**Background**

We make and assemble our own toys and sell them through retail chains. The range lacks a remote-controlled robot for children from about five years: a wheeled figure with head, arms and two feet, driven by an infrared handset. It speaks, dances and lights its eyes. It is a cheap product, and cost decides between solutions that work equally well. We plan 100,000 sets a year, each a robot and a handset.

**Goals**

- Drive forward and back at 0.15 m/s or more, turn, and spin on the spot both ways on hard indoor floors.
- Stop by itself before it touches a light-coloured wall.
- Obey at least ten commands from 3 m.
- Head turned by hand at least 25° each way; arms raised by hand at least 110° from hanging, forward and back. They stay where they are put.
- White, with black and bright blue accents and no screws visible from the front.

**Constraints**

- Robot with arms hanging: at most 240 mm high, 210 mm wide and 150 mm deep, to fit our display carton. At most 600 g with cells.
- Handset: at most 130 mm long and 70 mm wide, for a child's hand.
- Robot supply 6 V. Both units use replaceable AA cells (IEC LR6, up to 14.5 by 50.5 mm).
- Toy safety to EN 71-1 and EN 62115. Cells stay enclosed after drops from 850 mm; their doors open only with a tool, and the screws stay on the doors. Arms and head withstand a 90 N pull, and the robot a 110 N press on its crown.
- Dry rooms, with dust and hair on the floor.
- Our line must be able to open a faulty unit and repair it.

## Design

**What the floor and the child ask of it**

I allow 0.54 kg with cells, 5.3 N. Spinning on the spot both ways rules out a single motor with a trailing castor that steers only in reverse. I need two driven wheels with a motor each, and a third support.

The wheels sit toward the heels, 80 mm apart, and the support lies 82 mm ahead under the toes. I assume two thirds of the weight on the wheels, 1.8 N each. Rubber at a friction of 0.7 then slips at 1.8 × 0.7 × 0.016 m = 0.02 N·m. No drive needs more than that on a level floor.

The third support could be a swivelling castor. Between battery bay and toes there are about 15 mm fore and aft, and a 12 mm castor with 4 mm of trail sweeps a 20 mm circle. I use a fixed 12 mm crowned roller, which slides sideways in a turn. At a friction of 0.3 it resists with 1.8 × 0.3 × 0.082 = 0.044 N·m, and the tyres can give 2 × 1.25 N × 0.04 = 0.10 N·m. On a rug, where friction may reach 0.7, the two are equal, so I promise turning on hard floors only.

**Two motors above four cells**

Four AA cells in series give the 6 V and weigh 92 g, so they go lowest, side by side, with their axes 11.6 mm above the floor. In the chest they would raise the centre of gravity and take the speaker's room.

The motors are the common flat-sided 130 size. End to end across the robot at wheel height, each needs 25 mm of body, 3 mm of tags and 9 mm of shaft: 74 mm for the pair, and there are only 72 mm between the tyres. I turn them fore and aft over the rear of the battery bay, and a crown gear turns the drive through 90°.

The ratio is 9 to 36, then twice 10 to 40: 64 to 1. At 8,000 rpm under load on 5 V the wheel makes 125 rpm, and a 32 mm tyre runs at 0.21 m/s. The motor's 0.7 mN·m at 0.25 A becomes 0.7 × 64 × 0.7 = 0.031 N·m at the wheel, above the slip torque.

There is no slip clutch. The driver limits each motor to 0.6 A, or 2.2 mN·m, which gives 0.084 N·m at 60% efficiency. On the output gear's 10 mm pitch radius that is 8.4 N. A 5 mm face at module 0.5, with a form factor of 0.25, sees about 13 MPa, which acetal and nylon bear: acetal yields at about 60 MPa, and moist nylon at about 40 MPa. Pinion, compound gear and roller are acetal; crown and output gear are PA6. A child twisting a wheel by hand can load the teeth harder, and this is still open: the torque that strips them must be compared with a child's grip before release. If it is too low, a slip clutch must go between output gear and axle.

Under a 110 N press on the crown each wheel carries about 39 N. The axle's outer bearing reaches up to the wheel, so the overhang to the tyre's middle is 5.6 mm. In a 3 mm axle that makes 39 × 5.6 / 2.65 = 82 MPa at the bearing's edge. Axles are cut from cold-heading steel wire, knurled under gear and wheel, and nickel-plated.

**Joints that stay put and do not come off**

Neck and shoulders are moved by hand. Detents would hold only in steps, so I use friction. An acetal spool with a 14 mm journal turns between the chest halves, and a 14 × 2 O-ring, squeezed to 1.6 mm under its flange, rubs on the chest. A raised 25 g arm with its centre 40 mm out asks for 0.01 N·m. I estimate 0.07 N·m from the ring, and 0.03 at the least squeeze.

A snap-in peg would save trapping the spool. With the same 2.4 mm overlap, on legs 2 mm thick and 7.6 mm long, it strains 1.5 × 2 × 2.4 / 7.6² = 12% as it goes in, more than acetal should take. The spool keeps solid flanges. A 90 N pull gives 1.4 MPa on its 66 mm² under the collar, and about 4 MPa in the two tongues that tie shoulder cap to arm. One spool serves all three joints. Its 10 mm bore passes the five wires to the head, and a lug and two ribs stop the neck at 30° so that they do not wind up.

**One seam down the side**

At 100,000 a year the shells are injection moulded in ABS, with 1.8 mm walls in the big ones and draft along the draw. Helmet, chest, waist, arms and base all part on the same upright plane across the robot. The base's halves are drawn upward, so their seam leans by 1° of draft; the others draw fore and aft. The seams trap ears, spools and shoulder caps, and the upper shells' screws enter from behind. The chassis is screwed in from below. Black parts are moulded in black; the apron on the lap and the ears are sprayed metallic blue.

The waist band joins chest to base. Its hooks slide under the base's deck from the seam, before the base is closed, and the chest's lower screws clamp its eyes.

**Seeing the wall**

A bumper switch would touch the wall first. The head already holds an infrared receiver for the handset, behind a dark visor that passes infrared. I add one infrared LED behind each chest window and listen for the echo. The tyres can brake at 2.5 N / 0.54 kg = 4.6 m/s², so stopping from 0.21 m/s takes at least 5 mm. An estimated sensing distance of 0.2 to 0.4 m leaves ample time. Black walls may go unseen.

The speaker is a 28 mm unit behind nineteen 3 mm holes in the back. Both motors jammed draw 1.2 A, and logic and sound 0.25 A, only just within the 1.5 A of the resettable fuse; the controller switches a jammed wheel off. A warm fuse holds less, so whether the controller acts before it trips is to be tested. Six leads rise through the waist in a loop, long enough for the chassis to come out while they are plugged. No wires enter the arms.

**Cells, doors and handset**

In an 850 mm drop the cells arrive with 0.092 × 9.81 × 0.85 = 0.77 J and bow the door. Its two hooks lie 5 mm over the chassis floor so that they can draw back without letting go. One sunk screw, kept by a washer, closes it.

The handset takes two AA cells side by side and has twelve keys on one silicone mat over dome switches. It shares the stamped contacts and springs with the robot.

**Building and opening it**

Gears, pins and axles are laid into the rear gear case, which is greased and closed; the motors are clamped on. Case, roller, switch and contacts go into the chassis. The waist halves are hooked into the base halves, the base is closed and the chassis screwed in. The chest front is set on the waist, head and arms are laid in, the leads are plugged and the back is screwed on. The arms' plugs go in after their screws. Every joint of the shells opens again with a screwdriver, those of the arms once an awl has prised out the plugs.

**Check against the brief**

One change asked for below, the stop in reverse, is not yet in the model that follows. It must be made before release.

- Size: met; 210 high, about 184 over the hanging arms and 131 deep.
- Mass: expected to be met; estimates run from 470 to 540 g. To be weighed.
- Speed: met at 0.21 m/s on 5 V; I expect about 0.155 on 4 V, with little margin. To be tested.
- Spin on hard floors: met by calculation.
- Wall stop: forward, to be tested on light and grey walls and with the head turned. In reverse: missed, since nothing looks back. A second receiver and an infrared LED must look out of the chest's back through separate windows that pass infrared, with an opaque wall between them so that the receiver hears only the echo; they add parts and leads, and their range is to be tested. Their place beside the speaker, and the board and plug that carry them, have still to be worked out.
- Commands: twelve, met. Range of 3 m: to be tested. The head's receiver looks forward, so orders from behind rely on reflections unless the second one takes them too.
- Head 30° each way; arms about 125° forward and 130° back, until the cuff meets the helmet: met with the head straight, to be tested with it turned. Holding is met by estimate; ring wear, and the set that the rubber takes under its squeeze, are to be tested.
- Colours: met. Hidden screws: met. Turned past level, each arm would show two sunk screws, so white push-in plugs of soft TPE close these four wells; they cost a little, and have to be prised out for a repair.
- Handset 113 by 63 mm: met.
- 6 V, AA cells, captive door screws: met.
- 90 N pull and 110 N press: the sections worked out above hold, with 82 MPa in steel that yields above 200, 1.4 in acetal (about 60) and 4 in ABS (about 40); the shells are to be tested. Drops, and both safety standards as a whole: to be tested.
- Hair and dust: the gear case is closed but has no seals. To be tested.
- Repair: met, with a screwdriver, an awl and a soldering iron; the handset's board comes out only after two contact tags are unsoldered.
- Cost: not costed. The robot's 42 screws are the price of opening it again, and they take time on the line.

Without encoders the dances are timed, so the robot drifts from its starting place.

design.py (build123d, millimetres) builds the pieces and their assembly, and ends with product, the parts list, where each made piece names the folder of its shop programs. Its other words: bodies: what moves as one, the first standing still; joins: how the copies of a body hold; joints: a tree, each at 0 in the pose drawn; holds_by: the pair that keeps a setting, or hand, or load; stops: copies that meet at the end of a range; couples: gears, screws, belts and cables; rolls: how it runs on the floor; cables: drawn only; order: each copy with the way it comes from, and how far; show: about six seconds of the product at work; along: threaded on before the wire is fixed; beside: lies by the product; yearly: how many are made in a year; spec: the ratings, loads, sizes and flows of such a product; drives: what moves each axis. Part 1 of 4:

FILE: design.py
"""Robokid: infrared toy robot on a wheeled base. Millimetres, z up, the face toward -y, the robot's left toward +x."""

import math
from functools import cache

from build123d import *


FRONT, REAR = -1, 1  # every big shell parts on the plane y = 0
LEFT, RIGHT = 1, -1
WALL = 1.8  # shells
THIN = 1.6  # small mouldings
RIB = 1.3
RELIEF = 0.6  # raised panels
PLAY = 0.1  # a side, between mouldings
TIGHT = 0.02  # a moulded hub on the plain diameter of its shaft; the knurl's crests are 0.15 larger
DRAFT, LEAST_DRAFT = 1.0, 0.6
LIP = 1.3  # height of the tongue along a seam

# Tapping screws 2.3 and their bosses
SCREW_D, SCREW_HEAD_D, SCREW_HEAD_H = 2.3, 4.4, 1.9
PILOT, CLEAR, BOSS_D = 1.9, 2.6, 4.8
WELL_D, WELL_FLOOR = 5.2, 1.6
JOINT_Y = -10  # the rear wells of helmet and chest reach so far across the seam


def ring(z, half, depth, full=2.0, rise=0, notch=0, x=0):
    """A level row of a skin: half its width at the seam, its depth from the seam, how full it is (2 is an ellipse), how far it rises toward its nose, and the notch in the nose."""
    return x + half, z, x - half, z, depth, full, rise, notch


def slant(outer, inner, depth, full):
    """A row of a skin that stands between two points (x, z) of the seam."""
    return *outer, *inner, depth, full, 0, 0


# Helmet. Rows: height, half width, depth in front, fullness in front, depth behind
CHIN_Z, HELMET_MID = 131, 165
HELMET_ROWS = [(126, 28.5, 36, 2.1, 25), (140, 33.7, 38.3, 2.1, 32), (152, 37, 40.3, 2.15, 36), (165, 39, 42, 2.2, 38.3), (177, 39, 41, 2.25, 38.3),
               (187, 35.3, 35.7, 2.25, 35), (194, 29, 28, 2.2, 29), (199, 20.5, 20, 2.1, 21), (202, 11, 11, 2, 11.5), (203, 4, 4, 2, 4)]
HELMET = {FRONT: tuple(ring(z, a, d, n) for z, a, d, n, _ in HELMET_ROWS), REAR: tuple(ring(z, a, d, 2.15) for z, a, _, _, d in HELMET_ROWS)}
VISOR_LINE = [(0, 193.8), (10, 193), (17.5, 191), (24.5, 187.8), (30, 183), (32.5, 176.5), (31.7, 170.6), (28, 166.7), (21, 165.5), (11, 165.5), (0, 165.5)]
FACE_LINE = [(8, 196.5), (19, 193.5), (27.3, 189), (33.2, 182.2), (35.8, 173.5), (34.8, 166), (31, 160), (25, 156), (18.3, 152), (14.3, 146), (13, 139), (12.7, 133.5)]
TEMPLE_LINE = {FRONT: [(23.5, 202), (23, 196), (22.5, 190)], REAR: [(23.5, 202), (24.5, 194), (28.5, 185), (34, 175), (42, 164)]}
CHIN_BEAD = 2.5
MOUTH_Z, MOUTH_PITCH, MOUTH_SLOT, MOUTH_LENGTHS = 144, 1.7, 0.9, (9, 15, 15, 9)
CREST_TOP, CREST_HALF, CREST_LEAN = 210, 8, 10
CREST_LINE = {FRONT: [(0, 210), (12, 209.4), (23.8, 207.3)], REAR: [(0, 210), (20, 202.5), (34.5, 188)]}  # depth, height
CREST_FOOT = {FRONT: (29, 188), REAR: (35.5, 180)}
BUTTON_D, BUTTON_Z = 7, 201
CREST_STUD_X, CREST_STUD_Z, CREST_STUD_D = 3.3, 196, 2
CHIN_RIB_X, CHIN_RIB_Y = 6.7, -27
EAR_AT, EAR_TILT = (35.4, 151.8), 11  # middle of its seat
EAR_D, EAR_TOP_D, EAR_H, EAR_BAR_D = 31, 27.5, 4.2, 6
EAR_NECK_D, EAR_TAB = 22, (12, 2.2)
CHEEK_SCREWS, CREST_SCREW = [(21, 143), (-21, 143)], (0, 200)
HELMET_SCREWS, VISOR_STAY_W = [*CHEEK_SCREWS, CREST_SCREW], 8
EYE_SCREWS = [(14, 158.5), (-14, 158.5)]
EYE_SEAT_Y, EYE_X, EYE_Z, EYE_CUP = -25.2, 14, 177, (16, 11, 7)
BOARD_T = 1.6
EYE_BOARD, EYE_BOARD_Z, EYE_BOARD_Y = (42, 30), 169, EYE_SEAT_Y + 2 * THIN

# Peg of the neck and the shoulders, along its axis from the face that it turns on
PEG_D, PEG_BORE, PEG_FLATS, PEG_FLANGE_D, PEG_FLANGE_T = 14, 10, 12, 19, 2.4
PEG_SEAT, PEG_GRIP = 3, 3  # the chest's wall, and that of the cap or helmet
RING_PAD_W, RING_LEAD, RING_RAMP = 20, 0.6, 13  # the pad inside the chest, and the depth and angle of its lead-in at the seam
CORD, CORD_SQUEEZED = 2, 1.6  # O-ring of 50 Shore A, greased: 0.07 N m, and 0.03 at the least squeeze; a raised arm asks 0.009
NECK_Z, NECK_D, NECK_TURN = 127.3, 24, 30
STOP_R, STOP_T, STOP_Z = 24, 2.4, (128.5, 130.6)  # a lug under the helmet, between two ribs on the chest

# Chest. Rows: height, half width, depth and fullness in front, depth and fullness behind
CHEST_MID = 98
CHEST_ROWS = [(56, 37.5, 42, 2.1, 29, 2.15), (63, 39, 44.5, 2.1, 31, 2.15), (72, 41.2, 47.5, 2.3, 33, 2.15), (80, 43, 50.3, 2.5, 34.3, 2.15), (90, 44.7, 51.3, 2.5, 35.3, 2.15),
              (101, 45.3, 49.3, 2.45, 35.8, 2.2), (112, 43.5, 43.3, 2.35, 36, 2.3), (121, 39.3, 35.7, 2.25, 36, 2.45), (127, 35.7, 29, 2.2, 36, 2.6), (136, 32, 17, 2.2, 35.5, 2.8)]
CHEST = {FRONT: tuple(ring(z, a, d, n) for z, a, d, n, _, _ in CHEST_ROWS), REAR: tuple(ring(z, a, d, n) for z, a, _, _, d, n in CHEST_ROWS)}
COLLAR_RISE, COLLAR_FOOT = 10, 128.2  # degrees toward the back; its height at the seam
NECKLINE = [(26.5, 124.8), (21, 122.6), (14.5, 121), (14.5, 116)]
THROAT, THROAT_HALF = [(-55, 108.6), (-31, 113.4), (-29.5, 132)], 14.5  # the recess between the windows: y, z
WINDOW_LINE = [(14.5, 121), (20.8, 116), (25, 109.2), (17.5, 101), (6.2, 111.2), (8, 117)]
WINDOW_SEAT_Y, WINDOW_SCREW, WINDOW_STAY, WINDOW_STAY_D = -28.4, (8.4, 102), (19.5, 118), 8.6
PEC_TIP, PEC_UPPER, PEC_LOWER = (34.8, 115), [(40.5, 105.5), (43.7, 98), (48, 90)], [(37.6, 104), (40.2, 93), (41.2, 84), (43, 77.5)]
HIP_STUD_Z, HIP_STUD = 71.5, (9, 12, 1.8)
CHEST_SCREWS = [(23.5, 118), (-23.5, 118)]
SHOULDER_AT, SHOULDER_TILT = (39, 113), 27  # middle of the joint face; the axis rises outward
ARM_SWING, ARM_FORWARD, ARM_BACK = 4, 124.8, 129.8
MAIN_BOARD, MAIN_BOARD_Z, MAIN_BOARD_Y = (46, 42), 92, -24
MAIN_SCREWS, MAIN_REST = [(0, 103), (0, 77)], (21.6, 75, 82)  # and a rib behind each end of the row of sockets
SPEAKER_LOOP = [(-12, 15, 88), (-25, 11, 89), (-28, 0, 91), (-19, -7, 93), (0, -1, 93), (16, 9, 91), (24, 5, 86)]  # its leads' slack
BEAM_AT = (19.8, 109.3)  # an infrared LED behind each window
SPEAKER_D, SPEAKER_OPEN, SPEAKER_Y, SPEAKER_Z, SPEAKER_SCREW_X = 28, 24, 30, 98, 19.5
SPEAKER_RIM_T, SPEAKER_CRANK, SOUND_HOLE, SOUND_PITCH = 1.1, 6, 3, 4.8
SPEAKER_H, SPEAKER_GASKET, SPEAKER_TRAY, SPEAKER_FLOOR, SPEAKER_CUP = 5, 0.6, 2.6, 22, 13.5

# Waist band: half width, depth in front and behind, at its foot and at its top
WAIST_Z, WAIST_RISE, WAIST_REACH = (53, 62.3), {FRONT: (3.3, 10.7), REAR: (1.5, 1.5)}, 46  # its edges rise away from the seam
WAIST_HALF, WAIST_DEPTH = (37, 38.2), {FRONT: (45, 46.2), REAR: (29, 30.2)}
WAIST_RIBS, WAIST_GROOVE = 5, (1.2, 0.5)
STRUT_X, STRUT_T, STRUT_REACH, STRUT_EYE_Z, EYE_D, EYE_T, SHELF_Z = 27.5, 3, {FRONT: 33.5, REAR: 19}, 76, 8.4, 2.6, 61.4
EYE_NEST, CHEST_GAP = 1.2, 0.2  # the chest front's bosses reach so far into the eyes, and its rim stands so far over the band
HOOK_REACH, HOOK_T, HOOK_LONG, ARCH_FROM = 4, 2.6, 11, {FRONT: 30, REAR: 17}

# Shoulder cap and arm, for the left side, hanging: points are (x, z)
ARM_TOP = (75, 130.3), (50.2, 100.2)  # the slanted face between cap and arm
CAP = (slant((28.6, 125.6), (44.6, 98.2), 15.3, 2.3), slant((41, 130.6), (47, 99.2), 16, 2.4), slant((53, 132), (48.6, 99.6), 15.8, 2.5),
       slant((64.5, 131.4), (50, 99.8), 15, 2.6), slant((76, 127.8), (52.2, 99.6), 13.8, 2.7))
CAP_RIBS, CAP_RIB_H = 4, 1.7
CAP_PIN, CAP_PIN_D, PIN_BOSS = (52, 122), 2, {FRONT: 3, REAR: 4.3}
TONGUE_W, TONGUE_EYE, TONGUE_T, TONGUE_REACH = 20, 8, 2, 8
UPPER_ARM = (slant((82.3, 80), (58.3, 80), 11, 2.2), slant((81, 87), (57, 86.5), 11.7, 2.2), slant((79.3, 95), (54.2, 90.5), 12.8, 2.15), slant((78, 108), (53, 95.5), 13.7, 2.2),
             slant((77.7, 121), (50.5, 99), 14.6, 2.45), slant((77, 127.5), (49.3, 100.3), 14.8, 2.7), slant((73, 131.5), (48, 101.8), 14, 2.8))
ARM_PANEL = [(82, 126.5), (75, 124), (69, 119), (65, 113), (64.3, 107), (66.7, 100.7), (72.5, 95.8), (77.5, 94), (84, 93.5)]
ARM_FOLD = [(48, 95.5), (58, 95.5), (63, 92.8), (59, 90), (48, 89.5)]
CUFF_W, CUFF_H = 3.2, 0.9
ARM_STUD, ARM_STUD_D, ARM_STUD_H = (78.6, 103.5), 9, 2.3
ELBOW_X, ELBOW_D, ELBOW_Z, ELBOW_RIBS = 70, 21.4, (66, 83), 7
ELBOW_BAR, ELBOW_BAR_D, ELBOW_BAR_HALF = (82, 78), 7.5, 11.5
ELBOW_BOSS, ELBOW_BOSS_D = (73.5, 71.5), 6
FOREARM, FOREARM_HALF, FOREARM_EDGE = [(76.5, 81.5), (79, 80), (88.5, 47), (73, 42.5), (49.7, 53.5), (59, 69.5)], 12, 2.2
FOREARM_PANEL = [(78.3, 74), (74.5, 68), (71.2, 58), (74.5, 45.7), (81.5, 47.5), (79, 63)]
POD, POD_D = ((81.6, 65), (85.6, 47.6)), (6.5, 13)  # the fairing on the outside of the forearm
GRIP_SLOT, GRIP_SLOT_W = ((65.3, 49.4), (68.6, 39)), 8.4
FINGERS, FINGERS_HALF = [(84.5, 48), (85, 37), (80.3, 28.5), (69, 26), (63.3, 34), (64.8, 35.6), (68.7, 33.8), (73, 35.5), (74.3, 39.5), (73.3, 46)], 10.5
FINGER_CORE = [(82.6, 52), (83, 37.5), (79, 30.3), (70, 28.3), (67.8, 31.6), (74.6, 34), (76.4, 39.4), (75, 52)]
MIDDLE_FINGER, MIDDLE_FINGER_HALF = [(83, 46), (85.7, 38), (81, 27.9), (71.5, 25.3), (69, 25.3), (70, 27), (80, 29.5), (84, 37)], 3.5
THUMB, THUMB_HALF = [(51.6, 54), (51.6, 48.8), (57.6, 39.8), (63.8, 39), (63, 43.5), (59.6, 45.5), (58.8, 52)], {FRONT: 10.5, REAR: 2}
THUMB_CORE = [(53.8, 55), (53.5, 49.3), (57.6, 43.2), (57.2, 50), (56.8, 55)]
ARM_WALL, ARM_SCREW, ARM_PIN = 1.8, (76.5, 57), (68, 86)
ARM_PLUG_D, ARM_PLUG_L, ARM_PLUG_Y = 5.5, 4, (13.2, 12)  # 0.1 a side over its well; y of its outer face, just inside the arm's surface, at the upper and at the lower screw

# Base. Rows: height, half width, then depth, fullness, rise and notch in front, then depth and fullness behind
SOLE_Z, SOLE_TOP = 3, 9
BASE_ROWS = [(0, 62, 79.5, 7.5, 0, 10, 51.5, 8), (9, 61.6, 78.8, 7, 0, 10, 51, 8), (20, 60.6, 75, 5.6, -2, 8.5, 49.8, 6.6), (32, 58.8, 68.2, 4.6, -4, 5.5, 47.6, 5.2),
             (42, 54.8, 59.4, 3.6, -4, 2.5, 44.4, 4.4), (47.7, 49.5, 51.7, 2.7, 0, 0.3, 40.3, 3.7), (51.2, 42, 46.7, 2.25, 3.3, 0, 34.5, 2.8), (54.5, 33, 41.5, 2.1, 5.5, 0, 26, 2.2)]
BASE_TAPER = {FRONT: 0.0013, REAR: 0.001}
BASE = {FRONT: tuple(ring(z, a, d, n, r, v) for z, a, d, n, r, v, _, _ in BASE_ROWS), REAR: tuple(ring(z, a, d, n) for z, a, *_, d, n in BASE_ROWS)}
KNEE_LINE = [(11, -56), (12.3, -62.5), (17, -67.7), (28, -71), (39.5, -69), (47, -62), (50, -53), (50.6, -42), (50, -28), (49.4, -15), (50.5, 2)]  # in plan
KNEE_AT, KNEE_OVAL, KNEE_ANGLE = (32.8, -57.7), (9.5, 5.5), 57
HIP_LINE = [(50.3, -2), (52.5, 9), (55.5, 22), (62, 29)]  # in plan
ANKLE_AT, ANKLE_R, ANKLE_HUB_R, HEEL_Z, HEEL_STEP = (-9.5, 28.5), 14.5, 9, 26, (10, 21.5)  # y, z
APRON_TOP, APRON_FOOT, APRON_FLANK = [(37, -25.5), (30.4, -37.3), (17.9, -45.9), (0, -49)], [(14.3, -61.8), (0, -61.3)], [(38, -26), (32.3, -43.5), (24, -54.6)]  # in plan
APRON = tuple(ring(z, a, d, n, r, 0.3 * v) for z, a, d, n, r, v, _, _ in BASE_ROWS)
APRON_H, APRON_FOOT_Z, LOUVRE_DEPTH, LOUVRE_W = 1.8, 34.2, 0.6, 1.0
LOUVRES = [(23.5, -47.6, -52.1), (19.5, -52, -54.5), (15.3, -55.7, -56.9), (11.3, -58.8, -59.2)]  # half length, y of its ends, y of its middle
APRON_SCREWS, APRON_SEAT_Z = [(12, -53), (-12, -53)], 36
WIRE_WAY = 48  # square, in the deck ahead of the seam
BASE_SCREWS = {FRONT: [(42, -58, 14), (-42, -58, 14), (50, -8, 28), (-50, -8, 28)], REAR: [(50, 8, 28), (-50, 8, 28), (49.5, 39, 14), (-49.5, 39, 14)]}  # x, y, height of the joint

# Chassis
PLATE_Z, PLATE_T, TRAY_TOP, TRAY_PLAY, WEB_TOP = 2.4, 1.5, 9, 0.25, 12
FLOOR_Z = PLATE_Z + PLATE_T
CELL_D, CELL_L, CELL_PITCH, CELL_Z = 14.3, 50.3, 14.7, 11.6  # IEC LR6, 14.5 by 50.5 at most
BAY_W, BAY_L, BAY_Y, BAY_TOP = 59.6, 57, -20.8, 19.2
CONTACT_T, CONTACT_W, CONTACT_H, CONTACT_SLOT, TAG_W, TAG_H = 0.4, 12, 14.3, 0.55, 3.6, 6
DIMPLE_D, DIMPLE_H, BARB, BARB_Y = 2, 0.8, 0.35, CONTACT_H - 2.4
TAG_HOLE_Y, LINING = CONTACT_H + TAG_H - TAG_W / 2, (1.55, 6)  # thick and high
SPRING_D, SPRING_WIRE, SPRING_FREE = 5, 0.5, 8.5
SPRING_L = BAY_L - 2 * CONTACT_T - DIMPLE_H - CELL_L
DOOR_T, DOOR_EAR_W, DOOR_EAR_REACH, DOOR_SEAT, DOOR_HOOKS, DOOR_HOOK_W = 2, 9, 6.7, 2.1, (-19, 19), 10
DOOR_HOOK_L, HANDSET_HOOK_L = 7, 4.2  # past the door's edge: the hooks stay in when the cells bow the door
WASHER_D, WASHER_T = 5, 0.5  # keeps the screw on the door
SWITCH_AT, SWITCH_BODY, SWITCH_LEVER, SWITCH_TRAVEL, SWITCH_Z = (-44, -31), (12.7, 6.9, 8), (4, 3, 4), 4, 15.2
SWITCH_BOARD, SWITCH_SCREW_PITCH = (33, 18), 25
IDLER_Y, IDLER_D, IDLER_W, IDLER_PIN_L, IDLER_SCREW_X, IDLER_CAP_Z = -58, 12, 7, 16, 13, 13
IDLER_CROWN, IDLER_CAP_W, IDLER_CAP_RIB = 1.2, 8.4, (27, 5)  # the ribs: long and high
PIN_END_PLAY = 0.4  # at each end of a seat: ISO 2338 pins may be 0.5 over their length

# Drive: 9 to 36, then twice 10 to 40, 64 to 1
WHEEL_D, WHEEL_W, RIM_D, TRACK = 32, 8, 26, 80
MODULE, BACKLASH, SHIFT, ROOT_ROUND = 0.5, 0.08, 0.3, 0.12
PINION_TEETH, CROWN_TEETH, SMALL_TEETH, BIG_TEETH = 9, 36, 10, 40
ADDENDUM = {PINION_TEETH: 0.9, SMALL_TEETH: 1.0, BIG_TEETH: 1.2}  # modules; the long one keeps the teeth in mesh over the play of the bores
CENTRES = MODULE * (SMALL_TEETH + BIG_TEETH) / 2 + 0.1
TRAIN_ANGLE = 28.8  # the compound gear stands behind the line from the axle up to the crown gear
AXLE_Y, AXLE_Z = 24, WHEEL_D / 2
COMPOUND_Y, COMPOUND_Z = AXLE_Y + CENTRES * math.sin(math.radians(TRAIN_ANGLE)), AXLE_Z + CENTRES * math.cos(math.radians(TRAIN_ANGLE))
CROWN_Z = 2 * COMPOUND_Z - AXLE_Z
AXLE_D, AXLE_X, AXLE_L, AXLE_HUB_D = 3, 8.4, 35, 6.2  # axles and pins begin at AXLE_X
PIN_D, PIN_L, HUB_D = 2, 22, 4
MOTOR_X, MOTOR_Y, MOTOR_D, MOTOR_FLATS, MOTOR_L, MOTOR_BOSS, MOTOR_SHAFT, MOTOR_SHAFT_L = 14, 10, 20.1, 15.1, 25, 6.1, 2, 9  # size 130
MOTOR_TAG, MOTOR_TAG_L = 6.6, 3
PINION_Y, PINION_L, PINION_HUB, PINION_BORE = 11.9, 6, (5, 1.8), 1.95  # the bore is the trade's for a plain 2 mm motor shaft
GEAR_X, END_PLAY = (10.7, 28.2), 0.35  # the gears' hubs, between the case's pads
CROWN_FACE = 2.0, 3.03  # tips and roots of the crown gear, from the axis of the motor
CROWN_BACK, COMPOUND_X, COMPOUND_W, OUTPUT_X, OUTPUT_W = 18.3, 18.9, 3, 22.8, 5
GEAR_WEB, DISH_D, COMPOUND_HUB_D, BORE_LAND = 1.5, 15.8, 5.8, 7.5
CASE_HALF, CASE_WALL, CASE_TOP, CASE_SHOULDER = 32, 1.3, 50.6, 13  # under a heavy load its top meets the base's deck
BEARING_X = 34.4  # the axle's outer bearing reaches up to the wheel
CASE_BACK = [(33, FLOOR_Z), (42.6, 18), (42.6, 36), (28, CASE_TOP)]  # y, z
CASE_SCREWS, CASE_DOWELS = [(0, 11), (0, 22), (0, 43)], [(24, 43.5), (-24, 43.5)]
CASE_LUGS = {FRONT: (26.6, 3, 28), REAR: (20, 45, 12)}
CLAMP_Y, CLAMP_W, CLAMP_RIB = MOTOR_Y - MOTOR_L, 10.4, (25, 5)  # the ribs: long and high

# Connectors: poles, pitch, then length, width and height of the socket
PH2, ZH5, PLUG_HEAD = (2, 2.0, 5.9, 4.5, 6), (5, 1.5, 9, 3.5, 4.5), 2
MAIN_SOCKETS = {"speaker": (-18, -16.5), "left motor": (-9.5, -16.5), "right motor": (9.5, -16.5), "supply": (18, -16.5)}  # on the board
MAIN_NECK_SOCKET, EYE_SOCKET = (0, 18), (0, -7)
LEAD_PITCH, LEAD_HOLE, WIRE_HOLE = 2.54, 0.9, 1.1
RECEIVER_AT, RECEIVER = (0, EYE_Z - EYE_BOARD_Z), (5, 7, 3)
SWITCH_PINS, SWITCH_WIRES = (-4.7, 0, 4.7), {"cells plus": (-7.5, -6.5), "cells minus": (-4.5, 6.5), "minus": (0.5, 6.5), "plus": (7.5, 6.5)}

# Handset, about its middle key, the nose toward +y. Its length follows from its two AA cells
HANDSET_AT = (80, 100)
NOSE_Y, NOSE_R, FLANK_FROM, FLANK_R, TAIL_Y, TAIL_R = 14, 31.5, 5, 340, -66.5, 11
HANDSET_SEAM, HANDSET_H, HANDSET_EDGE, HANDSET_DRAFT = 18.5, 28, {-1: 4.5, 1: 6.5}, 2  # edge radius of the bottom and of the top
PANEL_INSET, PANEL_TAIL, PANEL_H = 7, (-55.7, 7), 0.3
TAIL_HOLES, TAIL_HOLE_D = [(-3.3, -61.8), (0, -63), (3.3, -61.8)], 1.8
STOP_KEY_D, ARROW_R, ARROW_GAP, SQUARE_KEY, SQUARE_KEYS_Y = (17, 14.4), (11.3, 20.3), 3, 10.4, (27.3, -27.3, -39.3)
SIDE_KEYS = [[(7.3, 21.7), (17, 15.8), (22.3, 18.6), (17, 27.9), (7.3, 35.6)], [(7.3, -21.5), (15, -16.8), (18.2, -20.4), (13.4, -39.8), (7.3, -39.8)]]
KEY_PROUD, KEY_PLAY, MAT_T, DOME_H, PIP_D = 1.8, 0.2, 0.8, 1.5, 2.5  # the keys' pips stand over dome switches by their play
KEYS_AT = [[(-12.8, 25.8), (0, 27.3), (12.8, 25.8)], [(-15, 0), (0, 15), (15, 0)], [(-11.8, -28), (0, 0), (11.8, -28)], [(0, -27.3), (0, -15), (0, -39.3)]]  # rows of the matrix
MAT_FEET = [(x, y) for x in (-11, 11) for y in (11, -37)]
HANDSET_BAY_Y, HANDSET_BAY_TOP, HANDSET_HOOKS = -14.5, 18.6, (0,)
HANDSET_BOARD, HANDSET_BOARD_Y, HANDSET_BOARD_Z, HANDSET_BOARD_SCREWS = (38, 80), -6, 21.3, [(15, 19.5), (-15, 19.5)]
HANDSET_SCREWS, HANDSET_JOINT_Z, TAG_SLOT = [(23, 10), (-23, 10), (0, -54)], 15, (4.4, 1)
EMITTER_D, EMITTER_L, EMITTER_PROUD, EMITTER_PINS_Y = 5, 8.6, 0.8, 32.3


def smooth(rows, count):
    """Rows at even steps, on curves through the given ones."""
    steps = [math.dist(a[:5], b[:5]) for a, b in zip(rows, rows[1:])]
    rates = [[(v - u) / h for u, v in zip(a, b)] for a, b, h in zip(rows, rows[1:], steps)]
    slopes = [rates[0], *([(p * k + q * h) / (h + k) for p, q in zip(a, b)] for a, b, h, k in zip(rates, rates[1:], steps, steps[1:])), rates[-1]]
    out = []
    for i in range(count):
        s, k = i * sum(steps) / (count - 1), 0
        while k < len(steps) - 1 and s > steps[k]:
            s, k = s - steps[k], k + 1
        t, h = s / steps[k], steps[k]
        out.append([(1 + 2 * t) * (1 - t) ** 2 * a + t * (1 - t) ** 2 * h * p + t * t * (3 - 2 * t) * b + t * t * (t - 1) * h * q for a, b, p, q in zip(rows[k], rows[k + 1], slopes[k], slopes[k + 1])])
    return out


def section(row, side, taper, mid, across):
    """Points of one half section, from one step behind the seam round the nose and back. taper narrows it away from the seam, for draft."""
    x0, z0, x1, z1, depth, full, rise, notch = row
    points = []
    for k in range(-1, across + 2):
        c, s = math.cos(math.pi * k / across), math.sin(math.pi * k / across)
        q = (abs(c) ** full + abs(s) ** full) ** (-1 / full)
        narrow = 1 - taper * depth * s * q
        x, z = (x0 + x1 + (x0 - x1) * c * q * narrow) / 2, (z0 + z1 + (z0 - z1) * c * q * narrow) / 2 + rise * s * q
        y = (depth - notch * math.exp((2 - math.hypot(x, 2)) / 11)) * s * q
        points.append(Vector(x, side * y, z if mid is None else mid + (z - mid) * narrow))
    return points


def bow(points):
    """A curve through the points of a half section, closed behind the seam."""
    return Wire([Edge.make_spline(points, parameters=list(range(len(points)))), Edge.make_line(points[-1], points[0])])


def lofted(grid, side, offset):
    """The solid through rows of points, moved outward by offset: a number, or a function of the place in the grid."""
    wires, last, edge = [], len(grid) - 1, len(grid[0]) - 1
    for i, row in enumerate(grid):
        moves = []
        for k in range(edge + 1):
            normal = (row[min(k + 1, edge)] - row[max(k - 1, 0)]).cross(grid[min(i + 1, last)][k] - grid[max(i - 1, 0)][k]).normalized()
            outward = normal if k == 0 and normal.dot(row[0] - row[-1]) > 0 or k and normal.dot(before) > 0 else -normal
            before = outward
            moves.append(outward * (offset(i / last, k / edge) if callable(offset) else offset))
        if i in (0, last):  # the ends stay flat
            flat = (row[-1] - row[0]).cross(row[edge // 2] - row[0]).normalized()
            mean = sum(m.dot(flat) for m in moves) / len(moves)
            moves = [m + flat * (mean - m.dot(flat)) for m in moves]
        points = [p + m for p, m in zip(row, moves)]
        wires.append(bow(points))
    return Solid.make_loft(wires)


def block(x0, x1, y0, y1, z0, z1):
    return Solid.make_box(abs(x1 - x0), abs(y1 - y0), abs(z1 - z0), Plane((min(x0, x1), min(y0, y1), min(z0, z1))))


def half_space(side, lean=0):
    return Rot(lean, 0, 0) * block(-300, 300, 0, 300 * side, -300, 300)


@cache
def skin(rows, side, offset=0.0, taper=0.0007, mid=None, count=16, across=16, lean=0):
    """The front or rear half of a sculpted body, offset from its outside."""
    return lofted([section(r, side, taper, mid, across) for r in smooth(rows, count)], side, offset) & half_space(side, lean)


def beyond(plane, side=0, offset=0.0, draft=DRAFT):
    """All that lies past a plane along its normal. On a half shell the face leans in from the seam by the draft."""
    normal = plane.z_dir + Vector(0, side * math.tan(math.radians(draft)), 0)
    return Plane(plane.origin + plane.z_dir * offset, x_dir=plane.x_dir, z_dir=normal).location * block(-200, 200, -200, 200, 0, 200)


def facing(x, z, angle):
    """A plane across the seam through (x, z), whose normal rises from +x by angle; its own x points down the slope."""
    a = math.radians(angle)
    return Plane((x, 0, z), x_dir=(math.sin(a), 0, -math.cos(a)), z_dir=(math.cos(a), 0, math.sin(a)))


def turned_round(plane):
    return Plane(plane.origin, x_dir=plane.x_dir, z_dir=-plane.z_dir)


def pad(plane, side, d, deep):
    """Half a round pad whose face lies on a plane, with draft."""
    return (rod(plane, -deep, 1, d) & half_space(side)) - beyond(plane, side, 0, LEAST_DRAFT)


def both_sides(shape):
    return [shape, shape.mirror(Plane.YZ)]


def post(at, way, length, d, draft=LEAST_DRAFT):
    """A round post or hole that is d across at its start and widens along its way."""
    plane = Plane(at, z_dir=way)
    return Solid.make_cone(d / 2, d / 2 + length * math.tan(math.radians(draft)), length, plane) if draft else Solid.make_cylinder(d / 2, length, plane)


def rod(plane, z0, z1, d):
    return Solid.make_cylinder(d / 2, z1 - z0, plane.offset(z0))


def spigot(at, way, length, d):
    """A post whose tip has a lead-in."""
    return Solid.make_cone(d / 2 - 0.4, d / 2, 0.4, Plane(at, z_dir=way)) + post(Vector(at) + Vector(way) * 0.4, way, length - 0.4, d)


def pilot(at, way, depth):
    """Pilot hole for a tapping screw, with its lead-in."""
    return post(at, way, depth, PILOT, -LEAST_DRAFT) + Solid.make_cone(PILOT / 2 + 0.3, PILOT / 2 - 0.1, 0.5, Plane(at, z_dir=way))


def well(at, way, length=60):
    """Clearance hole through a floor that starts at `at`, and the well for head and driver behind it."""
    return post(at, way, WELL_FLOOR + 1, CLEAR, 0) + post(Vector(at) + Vector(way) * WELL_FLOOR, way, length, WELL_D)


def blade(plane, u0, u1, v0, v1, length, draft=LEAST_DRAFT):
    """A rib that starts on a plane and thickens along its normal."""
    return Solid.extrude_taper(Face(Wire.make_polygon([plane.from_local_coords(p) for p in ((u0, v0), (u1, v0), (u1, v1), (u0, v1))])), plane.z_dir * length, -draft)


def mirrored(line):
    return [(-x, v) for x, v in line]


def rim(body):
    """A half body's face on the seam."""
    return max((f for f in body.faces().filter_by(GeomType.PLANE) if abs(f.normal_at().Y) > 0.999 and abs(f.center().Y) < 1), key=lambda f: f.area)


def tongue(body):
    """The lip that the front half reaches into the rear half with. body(side, offset) gives the halves."""
    return Solid.extrude(rim(body(FRONT, -WALL / 2)), (0, LIP, 0)) - Solid.extrude(rim(body(FRONT, PLAY / 2 - WALL)), (0, LIP, 0))


def rebate(body):
    return Solid.extrude(rim(body(FRONT, PLAY - WALL / 2)), (0, LIP + 2 * PLAY, 0))


def slab(points, side, height, offset=0.0, edge=0.0, corner=0.0):
    """An outline (x, z) drawn out from the seam, with draft and a rounded edge."""
    with BuildPart() as part:
        with BuildSketch(Plane.XZ) as outline:
            with BuildLine():
                Polyline(*points, close=True)
            make_face()
            if offset:
                grown = Face(outline.wire().offset_2d(offset, Kind.INTERSECTION))
                add(grown, mode=Mode.REPLACE)
            if corner:
                fillet(outline.vertices(), corner)
        extrude(amount=height, dir=(0, -1, 0), taper=1.5 * DRAFT)
        if edge:
            fillet(part.faces().sort_by(Axis.Y)[0].edges(), edge)
    return part.part.solid() if side == FRONT else part.part.solid().mirror(Plane.XZ)


def dome(plane, d, height):
    """A spherical cap on a plane, which runs on below it."""
    radius = (d * d / 4 + height * height) / (2 * height)
    return plane.location * (Solid.make_sphere(radius, Plane((0, 0, height - radius), x_dir=(0, 0, -1), z_dir=(1, 0, 0))) & block(-50, 50, -50, 50, -1.2, 50))


# ---------------------------------------------------------------- head

NECK = Plane((0, 0, NECK_Z), x_dir=(1, 0, 0), z_dir=(0, 0, 1))
CHIN = Plane((0, 0, CHIN_Z), x_dir=(1, 0, 0), z_dir=(0, 0, -1))
EAR_SEAT = facing(*EAR_AT, -EAR_TILT)
HELMET_BOSSES = [*(((x, JOINT_Y, z), 14) for x, z in CHEEK_SCREWS), ((CREST_SCREW[0], JOINT_Y - THIN, CREST_SCREW[1]), 12), *(((x, EYE_SEAT_Y, z), 10) for x, z in EYE_SCREWS)]  # and the depth of each pilot


def helmet_skin(side, offset):
    return skin(HELMET[side], side, offset, mid=HELMET_MID)


def crest(side, offset):
    """The fin along the crown: its outline from the side, between two leaning flanks."""
    (depth, low), line = CREST_FOOT[side], CREST_LINE[side]
    with BuildPart() as fin:
        with BuildSketch(Plane.YZ):
            with BuildLine():
                top = [(side * max(d + offset * d / line[-1][0], 0), z + offset * (1 - 0.3 * (side == REAR) * d / line[-1][0])) for d, z in line]
                ThreePointArc(*top)
                Polyline(top[-1], (side * (depth + offset), low), (0, low), top[0])
            make_face()
        extrude(amount=20, both=True)
        for flank in both_sides(beyond(facing(CREST_HALF, CREST_TOP - 2, CREST_LEAN), side, offset)):
            add(flank, mode=Mode.SUBTRACT)
        if offset > -WALL / 2 - PLAY:
            fillet([e for e in fin.edges() if abs(e.center().Y) > 1 and e.center().Z > low + 2], 1.6 + offset)
    return fin.part


@cache
def helmet_body(side, offset):
    """Half the helmet as a solid, with crest, neck and the flats for the ears."""
    with BuildPart() as body:
        add(helmet_skin(side, offset))
        add(beyond(CHIN, side, offset), mode=Mode.SUBTRACT)
        add(both_sides(beyond(EAR_SEAT, side, offset - 0.3)), mode=Mode.SUBTRACT)
        add(crest(side, offset))
        add(pad(turned_round(NECK.offset(-offset * (PEG_GRIP - PLAY) / WALL)), side, NECK_D + 2 * offset, 8 + offset))
    return body.part


def helmet_relief(side):
    """The face plate with its mouth and the bead round the chin; behind, the bead alone."""
    with BuildPart() as panel:
        with BuildSketch(Plane.XZ):
            with Locations((0, CHIN_Z + CHIN_BEAD)):
                Rectangle(90, 10, align=(Align.CENTER, Align.MAX))
            if side == FRONT:
                with BuildLine():
                    for line in (FACE_LINE, mirrored(FACE_LINE)):
                        Spline(*line)
                    Line(FACE_LINE[0], mirrored(FACE_LINE)[0])
                    Line(FACE_LINE[-1], mirrored(FACE_LINE)[-1])
                make_face()
                for k, length in enumerate(MOUTH_LENGTHS):
                    with Locations((0, MOUTH_Z + (k - 1.5) * MOUTH_PITCH)):
                        SlotOverall(length, MOUTH_SLOT, mode=Mode.SUBTRACT)
        extrude(amount=-side * 60)
        add(helmet_skin(side, RELIEF), mode=Mode.INTERSECT)
        add(beyond(CHIN, side), mode=Mode.SUBTRACT)
    return panel.part


def temple_groove(side):
    """The fine line that loops over each temple."""
    line = TEMPLE_LINE[side]
    with BuildPart() as groove:
        with BuildSketch(Plane.XZ):
            with BuildLine():
                beside = [(x + 0.7, z + 0.3) for x, z in line]
                Spline(*line)
                Spline(*beside)
                Line(line[0], beside[0])
                Line(line[-1], beside[-1])
            make_face()
        extrude(amount=16 if side == FRONT else -40)
        add(helmet_skin(side, -0.35), mode=Mode.SUBTRACT)
    return both_sides(groove.part)


def visor_prism(offset):
    with BuildPart() as prism:
        with BuildSketch(Plane.XZ):
            with BuildLine():
                middle = (VISOR_LINE[0][1] + VISOR_LINE[-1][1]) / 2
                half, high = max(x for x, _ in VISOR_LINE), VISOR_LINE[0][1] - middle
                line = [(x * (1 + offset / half), middle + (z - middle) * (1 + offset / high)) for x, z in VISOR_LINE]
                Spline(*line, *mirrored(line)[-2:0:-1], periodic=True)
            make_face()
        extrude(amount=60)
    return prism.part


def peg_key(plane, offset=0.0):
    """The opening, between two flats, that holds a peg under its collar."""
    return rod(plane, -1, PEG_GRIP + 1, PEG_D + 2 * (PLAY + offset)) & plane.location * block(-PEG_FLATS / 2 - PLAY / 2 - offset, PEG_FLATS / 2 + PLAY / 2 + offset, -20, 20, -5, 10)


def ear_hole(offset=0.0):
    """Round, with a flat above and below that keeps the ear's bar level."""
    flat = EAR_NECK_D / 2 - 1 + PLAY + offset
    return rod(EAR_SEAT, -WALL - 1, 2, EAR_NECK_D + 2 * (PLAY + offset)) & EAR_SEAT.location * block(-flat, flat, -20, 20, -9, 9)


def helmet_shell(side):
    """What both halves have: wall, relief, ear seats."""
    with BuildPart() as room:
        add(helmet_body(side, -WALL))
        if side == FRONT:
            add([post(at, (0, -1, 0), 40, BOSS_D) for at, _ in HELMET_BOSSES], mode=Mode.SUBTRACT)
        else:
            add([post((x, JOINT_Y, z), (0, 1, 0), 60, WELL_D + 2 * RIB) for x, z in HELMET_SCREWS], mode=Mode.SUBTRACT)
    with BuildPart() as shell:
        add(helmet_body(side, 0))
        add(helmet_relief(side))
        add(temple_groove(side), mode=Mode.SUBTRACT)
        add(both_sides(pad(EAR_SEAT, side, EAR_D - 0.4, 6)))
        if side == REAR:  # the lug that limits the neck's turn
            add(blade(Plane((0, STOP_R, 0), x_dir=(1, 0, 0), z_dir=(0, -1, 0)), -STOP_T / 2, STOP_T / 2, STOP_Z[0], CHIN_Z + 1, STOP_R - NECK_D / 2 + 1))
        else:  # two ribs under the chin
            add(both_sides(blade(Plane((CHIN_RIB_X, CHIN_RIB_Y, 0), x_dir=(0, 0, 1), z_dir=(0, 1, 0)), NECK_Z + 0.4, CHIN_Z + 1, -RIB / 2, RIB / 2, -CHIN_RIB_Y - CHIN_RIB_X)))
        add(room.part, mode=Mode.SUBTRACT)
    return shell.part


def helmet_openings():
    return [*both_sides(ear_hole()), peg_key(NECK)]


def helmet_lipless(margin):
    """Where the helmet's seam has no lip: at the ears, the neck and the crest."""
    return [*both_sides(rod(EAR_SEAT, -8, 8, EAR_D + 1 + 2 * margin)), rod(NECK, -1, 8.5 + margin, NECK_D + 3 + 2 * margin), block(-11 - margin, 11 + margin, -5, 5, 190, 220)]


def make_helmet_front():
    with BuildPart() as helmet:
        add(helmet_shell(FRONT))
        lean = (CREST_FOOT[FRONT][0] - CREST_LINE[FRONT][-1][0]) / (CREST_LINE[FRONT][-1][1] - CREST_FOOT[FRONT][1])
        face = Plane((0, -CREST_FOOT[FRONT][0] + lean * (BUTTON_Z - CREST_FOOT[FRONT][1]), BUTTON_Z), x_dir=(1, 0, 0), z_dir=(0, -1, lean))
        add(Solid.make_cone(BUTTON_D / 2 + 0.3, BUTTON_D / 2 - 0.4, 1.5, face.offset(-0.5)))  # the lamp-like button on the crest
        add(both_sides(Solid.make_cone(CREST_STUD_D / 2 + 0.3, CREST_STUD_D / 2 - 0.3, 1.2, face.offset(-0.5)).moved(Pos(CREST_STUD_X, lean * (CREST_STUD_Z - BUTTON_Z), CREST_STUD_Z - BUTTON_Z))))
        add(visor_prism(0) & block(-50, 50, -60, -8, 150, 200) - block(-6, 6, -60, 0, VISOR_LINE[0][1] + 1, 220), mode=Mode.SUBTRACT)
        add(tongue(helmet_body) - helmet_lipless(0.5))
        add(helmet_openings(), mode=Mode.SUBTRACT)
        add([pilot(at, (0, -1, 0), depth) for at, depth in HELMET_BOSSES], mode=Mode.SUBTRACT)
    return helmet.part


def make_helmet_rear():
    with BuildPart() as helmet:
        add(helmet_shell(REAR))
        add(rebate(helmet_body) - helmet_lipless(0), mode=Mode.SUBTRACT)
        add([post((x, JOINT_Y, z), (0, 1, 0), 2 - JOINT_Y, WELL_D + 2 * RIB) for x, z in HELMET_SCREWS])
        add(helmet_openings(), mode=Mode.SUBTRACT)
        add([well((x, JOINT_Y, z), (0, 1, 0)) for x, z in HELMET_SCREWS], mode=Mode.SUBTRACT)
    return helmet.part


def visor_stay(low, high):
    """The strip from the visor's upper edge back to the crest's screw, between two heights over its top face"""
    with BuildPart() as stay:
        for y, wide, rise in ((JOINT_Y - 24, VISOR_STAY_W + 0.9, -0.8), (JOINT_Y, VISOR_STAY_W + 0.1, 0.8)):
            with BuildSketch(Plane.XZ.offset(-y)):
                with Locations((0, VISOR_LINE[0][1] + rise + low)):
                    Rectangle(wide, high - low, align=(Align.CENTER, Align.MIN))
        loft(ruled=True)
    return stay.part


def make_visor():
    """Dark red, and clear to infrared. A shelf behind its lower edge carries two lugs, and a stay behind its upper edge an eye for the crest's screw."""
    low = VISOR_LINE[-1][1] + PLAY
    under_shelf = Plane((0, EYE_SEAT_Y, low), x_dir=(1, 0, 0), z_dir=(0, 0, -1))
    with BuildPart() as room:
        add(helmet_skin(FRONT, PLAY - WALL))
        add(block(-EYE_X - 4, EYE_X + 4, -60, EYE_SEAT_Y + THIN, low - 2, low + 3) & beyond(under_shelf, FRONT, -THIN, LEAST_DRAFT), mode=Mode.SUBTRACT)
    with BuildPart() as visor:
        add(helmet_skin(FRONT, PLAY))
        add(visor_prism(-PLAY), mode=Mode.INTERSECT)
        add([room.part, beyond(under_shelf, FRONT, 0, LEAST_DRAFT)], mode=Mode.SUBTRACT)
        with BuildSketch(Plane.XZ.offset(-EYE_SEAT_Y)):
            for x, z in EYE_SCREWS:
                with Locations((x, z)):
                    Circle(3.5)
                    Rectangle(7, low + THIN / 2 - z, align=(Align.CENTER, Align.MIN))
                    Circle(CLEAR / 2, mode=Mode.SUBTRACT)
        extrude(amount=-THIN)
        add(visor_stay(-THIN, 0) & helmet_skin(FRONT, -0.6))
        with BuildSketch(Plane.XZ.offset(-JOINT_Y)):
            with Locations(CREST_SCREW):
                Circle(VISOR_STAY_W / 2)
                Rectangle(VISOR_STAY_W, CREST_SCREW[1] - VISOR_LINE[0][1], align=(Align.CENTER, Align.MAX))
                Circle(CLEAR / 2, mode=Mode.SUBTRACT)
        extrude(amount=THIN)
    return visor.part


def make_eye_baffle():
    """Two milky cups spread the LEDs' light and keep it off the receiver between them. z points forward from the board"""
    wide, high, deep = EYE_CUP
    with BuildPart() as baffle:
        with BuildSketch():
            RectangleRounded(EYE_BOARD[0] + 5, EYE_BOARD[1], 5)
        extrude(amount=THIN)
        with BuildSketch(Plane.XY.offset(THIN)):
            with Locations((EYE_X, EYE_Z - EYE_BOARD_Z), (-EYE_X, EYE_Z - EYE_BOARD_Z)):
                SlotOverall(wide, high)
        extrude(amount=deep, taper=3)
        fillet(baffle.edges().group_by(Axis.Z)[-1], 2)
        with BuildSketch():
            with Locations((EYE_X, EYE_Z - EYE_BOARD_Z), (-EYE_X, EYE_Z - EYE_BOARD_Z)):
                SlotOverall(wide - 2 * RIB, high - 2 * RIB)
        extrude(amount=deep + THIN - RIB, taper=3, mode=Mode.SUBTRACT)
        with BuildSketch():
            with Locations((0, EYE_Z - EYE_BOARD_Z - 1)):
                RectangleRounded(8, 11, 1)  # receiver
            with Locations((EYE_SOCKET[0], EYE_SOCKET[1] - 1.5)):
                RectangleRounded(11, 7, 1)  # the socket's pins
            with Locations(*[(x, z - EYE_BOARD_Z) for x, z in EYE_SCREWS]):
                Circle(CLEAR / 2)
        extrude(amount=THIN, mode=Mode.SUBTRACT)
    return baffle.part


def make_ear():
    """z points outward from its seat, the bar lies along y. Neck and tabs are trapped in the helmet's seam."""
    back = -WALL - 0.3 - 3 * PLAY
    with BuildPart() as ear:
        with BuildSketch(Plane.XZ) as outline:
            with BuildLine():
                Polyline((0, 0), (EAR_D / 2, 0), (EAR_D / 2 - PLAY / 2, 1.2), (EAR_TOP_D / 2, EAR_H - 0.3), (0, EAR_H + 0.3), close=True)
            make_face()
            fillet(outline.vertices().sort_by(Axis.X)[-3], 0.7)
        revolve(axis=Axis.Z)
        with BuildPart(mode=Mode.ADD) as bar:
            with Locations((0, 0, EAR_H)):
                Cylinder(EAR_BAR_D / 2, EAR_TOP_D - 0.2, rotation=(90, 0, 0))
            fillet(bar.edges().filter_by(GeomType.CIRCLE), 0.8)
        with BuildSketch():
            Circle(EAR_NECK_D / 2)
            Rectangle(EAR_NECK_D - 2, EAR_D, mode=Mode.INTERSECT)
        extrude(amount=back - THIN, taper=DRAFT)
        with BuildSketch(Plane.XY.offset(back)):
            RectangleRounded(EAR_NECK_D - 2 + 2 * EAR_TAB[1], EAR_TAB[0], 1)
        extrude(amount=-THIN)
        add(block(-20, 20, -0.2, 0.2, EAR_H - 0.2, EAR_H + EAR_BAR_D) - post((0, -1, EAR_H - 0.25), (0, 1, 0), 2, EAR_BAR_D - 0.1, 0), mode=Mode.SUBTRACT)  # the seam runs on across disc and bar
        add(ear_core(), mode=Mode.SUBTRACT)
    return ear.part


def ear_core(offset=0.0):
    """The hollow in the neck, and in the bar above it."""
    across = EAR_NECK_D - 2 - 2 * THIN + 2 * offset
    bar = blade(Plane((0, 0, EAR_H + 1.2 + offset), x_dir=(1, 0, 0), z_dir=(0, 0, -1)), -1.1 - offset, 1.1 + offset, 0.4 - across / 2, across / 2 - 0.4, 4, 3)
    return post((0, 0, EAR_H - WALL + offset), (0, 0, -1), 30, across, DRAFT) + bar


def make_peg():
    """A spool, the journal of the neck and of each shoulder. z = 0 is the face that the joint turns on. The flange squeezes the friction ring; the collar holds the cap or helmet all round"""
    flange = -PEG_SEAT - CORD_SQUEEZED
    with BuildPart() as peg:
        add(rod(Plane.XY, PEG_GRIP, PEG_GRIP + PEG_FLANGE_T, PEG_FLANGE_D))
        chamfer(peg.edges().filter_by(GeomType.CIRCLE), 0.5)
        add([rod(Plane.XY, flange, PEG_GRIP, PEG_D), rod(Plane.XY, flange - PEG_FLANGE_T, flange, PEG_FLANGE_D)])
        add(both_sides(block(PEG_FLATS / 2, PEG_D, -PEG_D, PEG_D, -PLAY, PEG_GRIP)), mode=Mode.SUBTRACT)
        add(peg_core(), mode=Mode.SUBTRACT)
    return peg.part


def peg_core():
    return post((0, 0, PEG_GRIP + PEG_FLANGE_T), (0, 0, -1), 30, PEG_BORE - 0.1)


# ---------------------------------------------------------------- chest and waist

SHOULDER = facing(*SHOULDER_AT, SHOULDER_TILT)
COLLAR = Plane((0, 0, COLLAR_FOOT), x_dir=(1, 0, 0), z_dir=(0, -math.sin(math.radians(COLLAR_RISE)), math.cos(math.radians(COLLAR_RISE))))
EYES, EYE_JOINT_Y = [(STRUT_X, STRUT_EYE_Z), (-STRUT_X, STRUT_EYE_Z)], EYE_NEST - EYE_T


def waist_height(side, share, y):
    """Height of a line round the band, y from the seam: share is 0 at its foot and 1 at its top."""
    z, rise = (a + (b - a) * share for a, b in (WAIST_Z, WAIST_RISE[side]))
    return z + 0.02 * y + (rise - 0.02 * WAIST_REACH) * (y / WAIST_REACH) ** 2


def waist_cut(side, share, lift, way):
    """All that lies above (way 1) or below (way -1) that line."""
    arc = [(side * y, waist_height(side, share, y) + lift) for y in (-2, 28, 58)]
    with BuildPart() as cut:
        with BuildSketch(Plane.YZ):
            with BuildLine():
                ThreePointArc(*arc)
                Polyline(arc[-1], (side * 150, arc[-1][1] + 3), (side * 150, 300 * way), (arc[0][0], 300 * way), arc[0])
            make_face()
        extrude(amount=150, both=True)
    return cut.part


def chest_skin(side, offset):
    return skin(CHEST[side], side, offset, mid=CHEST_MID)


def throat(offset):
    with BuildPart() as recess:
        with BuildSketch(Plane.YZ):
            with BuildLine():
                line = [(THROAT[0][0], THROAT[0][1] + 1.4 * offset), (THROAT[1][0] - offset, THROAT[1][1] + 0.7 * offset), (THROAT[2][0] - offset, THROAT[2][1])]
                Polyline(*line, (THROAT[0][0], THROAT[2][1]), close=True)
            make_face()
        extrude(amount=THROAT_HALF - offset / 4, both=True)
    return recess.part


@cache
def chest_barrel(side, offset):
    """Half the chest, open at the top, with the flats that the shoulders turn on."""
    with BuildPart() as barrel:
        add(chest_skin(side, offset))
        add(both_sides(beyond(SHOULDER, side, 1.1 * offset - 0.2)), mode=Mode.SUBTRACT)
    return barrel.part


@cache
def chest_body(side, offset):
    with BuildPart() as body:
        add(chest_barrel(side, offset))
        if side == FRONT or offset:
            add(beyond(NECK, side, 1.15 * offset - 0.2), mode=Mode.SUBTRACT)
        else:  # behind the neck the wall runs on up, as a collar
            add(beyond(COLLAR), mode=Mode.SUBTRACT)
            add(chest_barrel(REAR, -WALL) & beyond(NECK, FRONT, 0.2), mode=Mode.SUBTRACT)
        if side == FRONT:
            add(throat(offset), mode=Mode.SUBTRACT)
    return body.part

def flank_relief(side):
    """The crescent under each arm, and the oval stud below it."""
    with BuildPart() as panel:
        with BuildSketch(Plane.XZ):
            with BuildLine():
                Spline(PEC_TIP, *PEC_UPPER)
                Spline(PEC_TIP, *PEC_LOWER)
                Polyline(PEC_UPPER[-1], (PEC_UPPER[-1][0], PEC_LOWER[-1][1]), PEC_LOWER[-1])
            make_face()
        extrude(amount=-side * 50)
        add(chest_skin(side, RELIEF), mode=Mode.INTERSECT)
        add(beyond(SHOULDER, side, -0.6), mode=Mode.SUBTRACT)
    wide, high, proud = HIP_STUD
    flank = facing(CHEST_ROWS[2][1] + proud - 0.6 * wide, HIP_STUD_Z + 0.8, -13)
    with BuildPart() as stud:
        with BuildSketch(Plane(flank.origin, x_dir=flank.x_dir, z_dir=(0, -1, 0))):
            Ellipse(0.65 * high, 0.6 * wide)
            Rectangle(3 * high, wide, align=(Align.CENTER, Align.MIN), mode=Mode.INTERSECT)
        revolve(axis=Axis(flank.origin, flank.x_dir * -side), revolution_arc=180)
    return [*both_sides(panel.part), *both_sides(stud.part)]


def window_prism(offset, start=WINDOW_SEAT_Y + THIN):
    """The window's outline, which narrows toward the front by the draft."""
    offset += (start - WINDOW_SEAT_Y - THIN) * math.tan(math.radians(DRAFT))
    with BuildPart() as prism:
        with BuildSketch(Plane.XZ.offset(-start)) as outline:
            with BuildLine():
                Polyline(*WINDOW_LINE, close=True)
            make_face()
            add(Face(outline.wire().offset_2d(offset, Kind.INTERSECTION)), mode=Mode.REPLACE)
            fillet(outline.vertices(), max(1 + offset, 0.4))
        extrude(amount=start + 52, taper=DRAFT)
    return prism.part


def neck_stop():
    """The rib behind the neck that the helmet's lug meets"""
    corner = Vector(STOP_T / 2, STOP_R).rotate(Axis.Z, -NECK_TURN)
    start = Plane((corner.X + PLAY / 2, corner.Y - 3, 0), x_dir=(0, 0, 1), z_dir=(0, 1, 0))
    return blade(start, NECK_Z - 0.5, STOP_Z[1], 0, STOP_T, 20) & chest_skin(REAR, -WALL / 2)


def peg_seats(offset=0.0):
    return [rod(NECK, -6, 3, PEG_D + 2 * (PLAY + offset)), *both_sides(rod(SHOULDER, -6, 3, PEG_D + 2 * (PLAY + offset)))]


def ring_pad(plane, side):
    """Half the pad that a friction ring runs on; it goes on to the wall, the way the core draws. A ramp from the seam and a chamfer round the seat squeeze the ring as the half goes on"""
    face = plane.offset(-PEG_SEAT)
    with BuildPart() as seat:
        add(blade(Plane(face.origin, x_dir=face.x_dir, z_dir=(0, side, 0)), -RING_PAD_W / 2, RING_PAD_W / 2, 1 - PEG_SEAT, PEG_SEAT - 1, 40))
        add(beyond(face, side, 0, LEAST_DRAFT), mode=Mode.INTERSECT)
        add(beyond(face, side, RING_LEAD, RING_RAMP), mode=Mode.INTERSECT)
        add(Solid.make_cone(PEG_D / 2 + 1.5, PEG_D / 2 - 0.5, 2, face.offset(-1)), mode=Mode.SUBTRACT)
    return seat.part


def chest_shell(side, features):
    """What both halves have: wall, relief, the three peg seats, four screws. The front's upper bosses leave room for the windows' eyes; its lower ones enter the waist's eyes as far as their ribs."""
    across, joint = (BOSS_D, JOINT_Y - THIN) if side == FRONT else (WELL_D + 2 * RIB, JOINT_Y)
    tie = Plane((STRUT_X, side * (EYE_T + 0.5 * (side == REAR)), STRUT_EYE_Z), x_dir=(0, 0, side), z_dir=(0, side, 0))
    with BuildPart() as room:
        add(chest_body(side, -WALL))
        add([post((x, joint, z), (0, side, 0), 60, across) for x, z in CHEST_SCREWS], mode=Mode.SUBTRACT)
        for x, z in EYES:
            add(spigot((x, EYE_JOINT_Y, z), (0, -1, 0), 50, across) if side == FRONT else post((x, EYE_T, z), (0, 1, 0), 50, across), mode=Mode.SUBTRACT)
        add(both_sides(blade(tie, -0.55, 0.55, -EYE_D / 2 * (side == FRONT), 20, 40)), mode=Mode.SUBTRACT)  # ribs from the lower bosses to the flanks
        add([ring_pad(NECK, side), *both_sides(ring_pad(SHOULDER, side))], mode=Mode.SUBTRACT)
        add(features, mode=Mode.SUBTRACT)
    with BuildPart() as shell:
        add(chest_body(side, 0))
        add(flank_relief(side))
        add(both_sides(pad(SHOULDER, side, PEG_FLANGE_D, 1)))
        if side == FRONT:
            add(pad(NECK, side, PEG_FLANGE_D, 1))
        else:
            add(rod(NECK, -1, 2, PEG_FLANGE_D) & beyond(NECK, FRONT, -PLAY / 2, LEAST_DRAFT), mode=Mode.SUBTRACT)
            add((rod(NECK, -1, 2, NECK_D + 2) - rod(NECK, -1, 2, PEG_FLANGE_D)) & beyond(NECK, FRONT, -0.3, LEAST_DRAFT), mode=Mode.SUBTRACT)
        add(waist_cut(side, 1, CHEST_GAP, -1), mode=Mode.SUBTRACT)
        add(room.part, mode=Mode.SUBTRACT)
        add(peg_seats(), mode=Mode.SUBTRACT)
    return shell.part


def lipless(margin):
    """Where the chest's seam has no lip: round the pegs and at the waist."""
    return [block(-60, 60, -5, 5, 40, WAIST_Z[1] + 2 + margin), block(-60, 60, -5, 5, 98 - margin, 140)]


def make_chest_front():
    x, z = WINDOW_SCREW
    bosses = [(x, WINDOW_SEAT_Y, z), (-x, WINDOW_SEAT_Y, z), *((x, MAIN_BOARD_Y, z) for x, z in MAIN_SCREWS)]
    rest = blade(Plane((MAIN_REST[0], MAIN_BOARD_Y, 0), x_dir=(1, 0, 0), z_dir=(0, -1, 0)), -0.6, 0.6, *MAIN_REST[1:], 30)
    with BuildPart() as neckline:
        with BuildSketch(Plane.XZ):
            with BuildLine():
                Polyline(*NECKLINE, *mirrored(NECKLINE)[::-1], close=True)
            make_face()
        extrude(amount=50)
        add(chest_skin(FRONT, -0.5), mode=Mode.SUBTRACT)
    with BuildPart() as chest:
        add(chest_shell(FRONT, [*(post(at, (0, -1, 0), 30, BOSS_D) for at in bosses), *both_sides(rest)]))
        add(neckline.part, mode=Mode.SUBTRACT)
        add(both_sides(window_prism(PLAY)), mode=Mode.SUBTRACT)
        add(tongue(chest_body) - lipless(0.3))
        add([pilot(at, (0, -1, 0), depth) for at, depth in zip(bosses, (15, 15, 17, 17))], mode=Mode.SUBTRACT)
        add([*(pilot((x, JOINT_Y - THIN, z), (0, -1, 0), 14) for x, z in CHEST_SCREWS), *(pilot((x, EYE_JOINT_Y, z), (0, -1, 0), 20) for x, z in EYES)], mode=Mode.SUBTRACT)
    return chest.part


def make_chest_back():
    """The speaker sits in a ring behind nineteen holes. The lower wells end in spigots that dowel the waist's eyes and guide their screws"""
    seat = Plane((0, SPEAKER_Y, SPEAKER_Z), x_dir=(1, 0, 0), z_dir=(0, 1, 0))
    with BuildPart() as speaker_ring:
        add(post(seat.origin - Vector(0, 0.9, 0), (0, 1, 0), 9, SPEAKER_D + 0.3 + 2 * RIB, DRAFT))
        add([rod(seat, -2, 0, SPEAKER_D + 0.3), post(seat.origin, (0, 1, 0), 9, SPEAKER_OPEN + 1.6, -DRAFT)], mode=Mode.SUBTRACT)
    bosses = [(way * SPEAKER_SCREW_X, SPEAKER_Y - SPEAKER_RIM_T - SPEAKER_CRANK, SPEAKER_Z) for way in (LEFT, RIGHT)]
    with BuildPart() as chest:
        add(chest_shell(REAR, [speaker_ring.part, *(post(at, (0, 1, 0), 15, BOSS_D) for at in bosses)]))
        add(both_sides(neck_stop()))
        add(rebate(chest_body) - lipless(0), mode=Mode.SUBTRACT)
        add([post((x, JOINT_Y, z), (0, 1, 0), 2 - JOINT_Y, WELL_D + 2 * RIB) for x, z in CHEST_SCREWS])
        add([spigot((x, EYE_JOINT_Y, z), (0, 1, 0), 2 * EYE_T, BOSS_D) for x, z in EYES])
        add([post((x, EYE_JOINT_Y, z), (0, 1, 0), 2 * EYE_T, CLEAR, 0) for x, z in EYES], mode=Mode.SUBTRACT)
        with BuildSketch(seat):
            Circle(SOUND_HOLE / 2)
            for radius, count in ((SOUND_PITCH, 6), (2 * SOUND_PITCH, 12)):
                with PolarLocations(radius, count):
                    Circle(SOUND_HOLE / 2)
        extrude(amount=10, mode=Mode.SUBTRACT)
        add([pilot(at, (0, 1, 0), 7.5) for at in bosses], mode=Mode.SUBTRACT)
        add([*(well((x, JOINT_Y, z), (0, 1, 0)) for x, z in CHEST_SCREWS), *(well((x, EYE_T, z), (0, 1, 0)) for x, z in EYES)], mode=Mode.SUBTRACT)
    return chest.part


def window_body(offset):
    return chest_skin(FRONT, RELIEF + offset) & window_prism(offset - PLAY / 2, JOINT_Y)


def window_eye(length):
    """The outline of the stay's eye, drawn forward from the joint of the chest's upper screw."""
    with BuildPart() as eye:
        with BuildSketch(Plane.XZ.offset(-JOINT_Y)):
            with Locations(WINDOW_STAY):
                Circle(WINDOW_STAY_D / 2)
            with Locations(CHEST_SCREWS[0]):
                Circle(2.8)
        extrude(amount=length)
    return eye.part
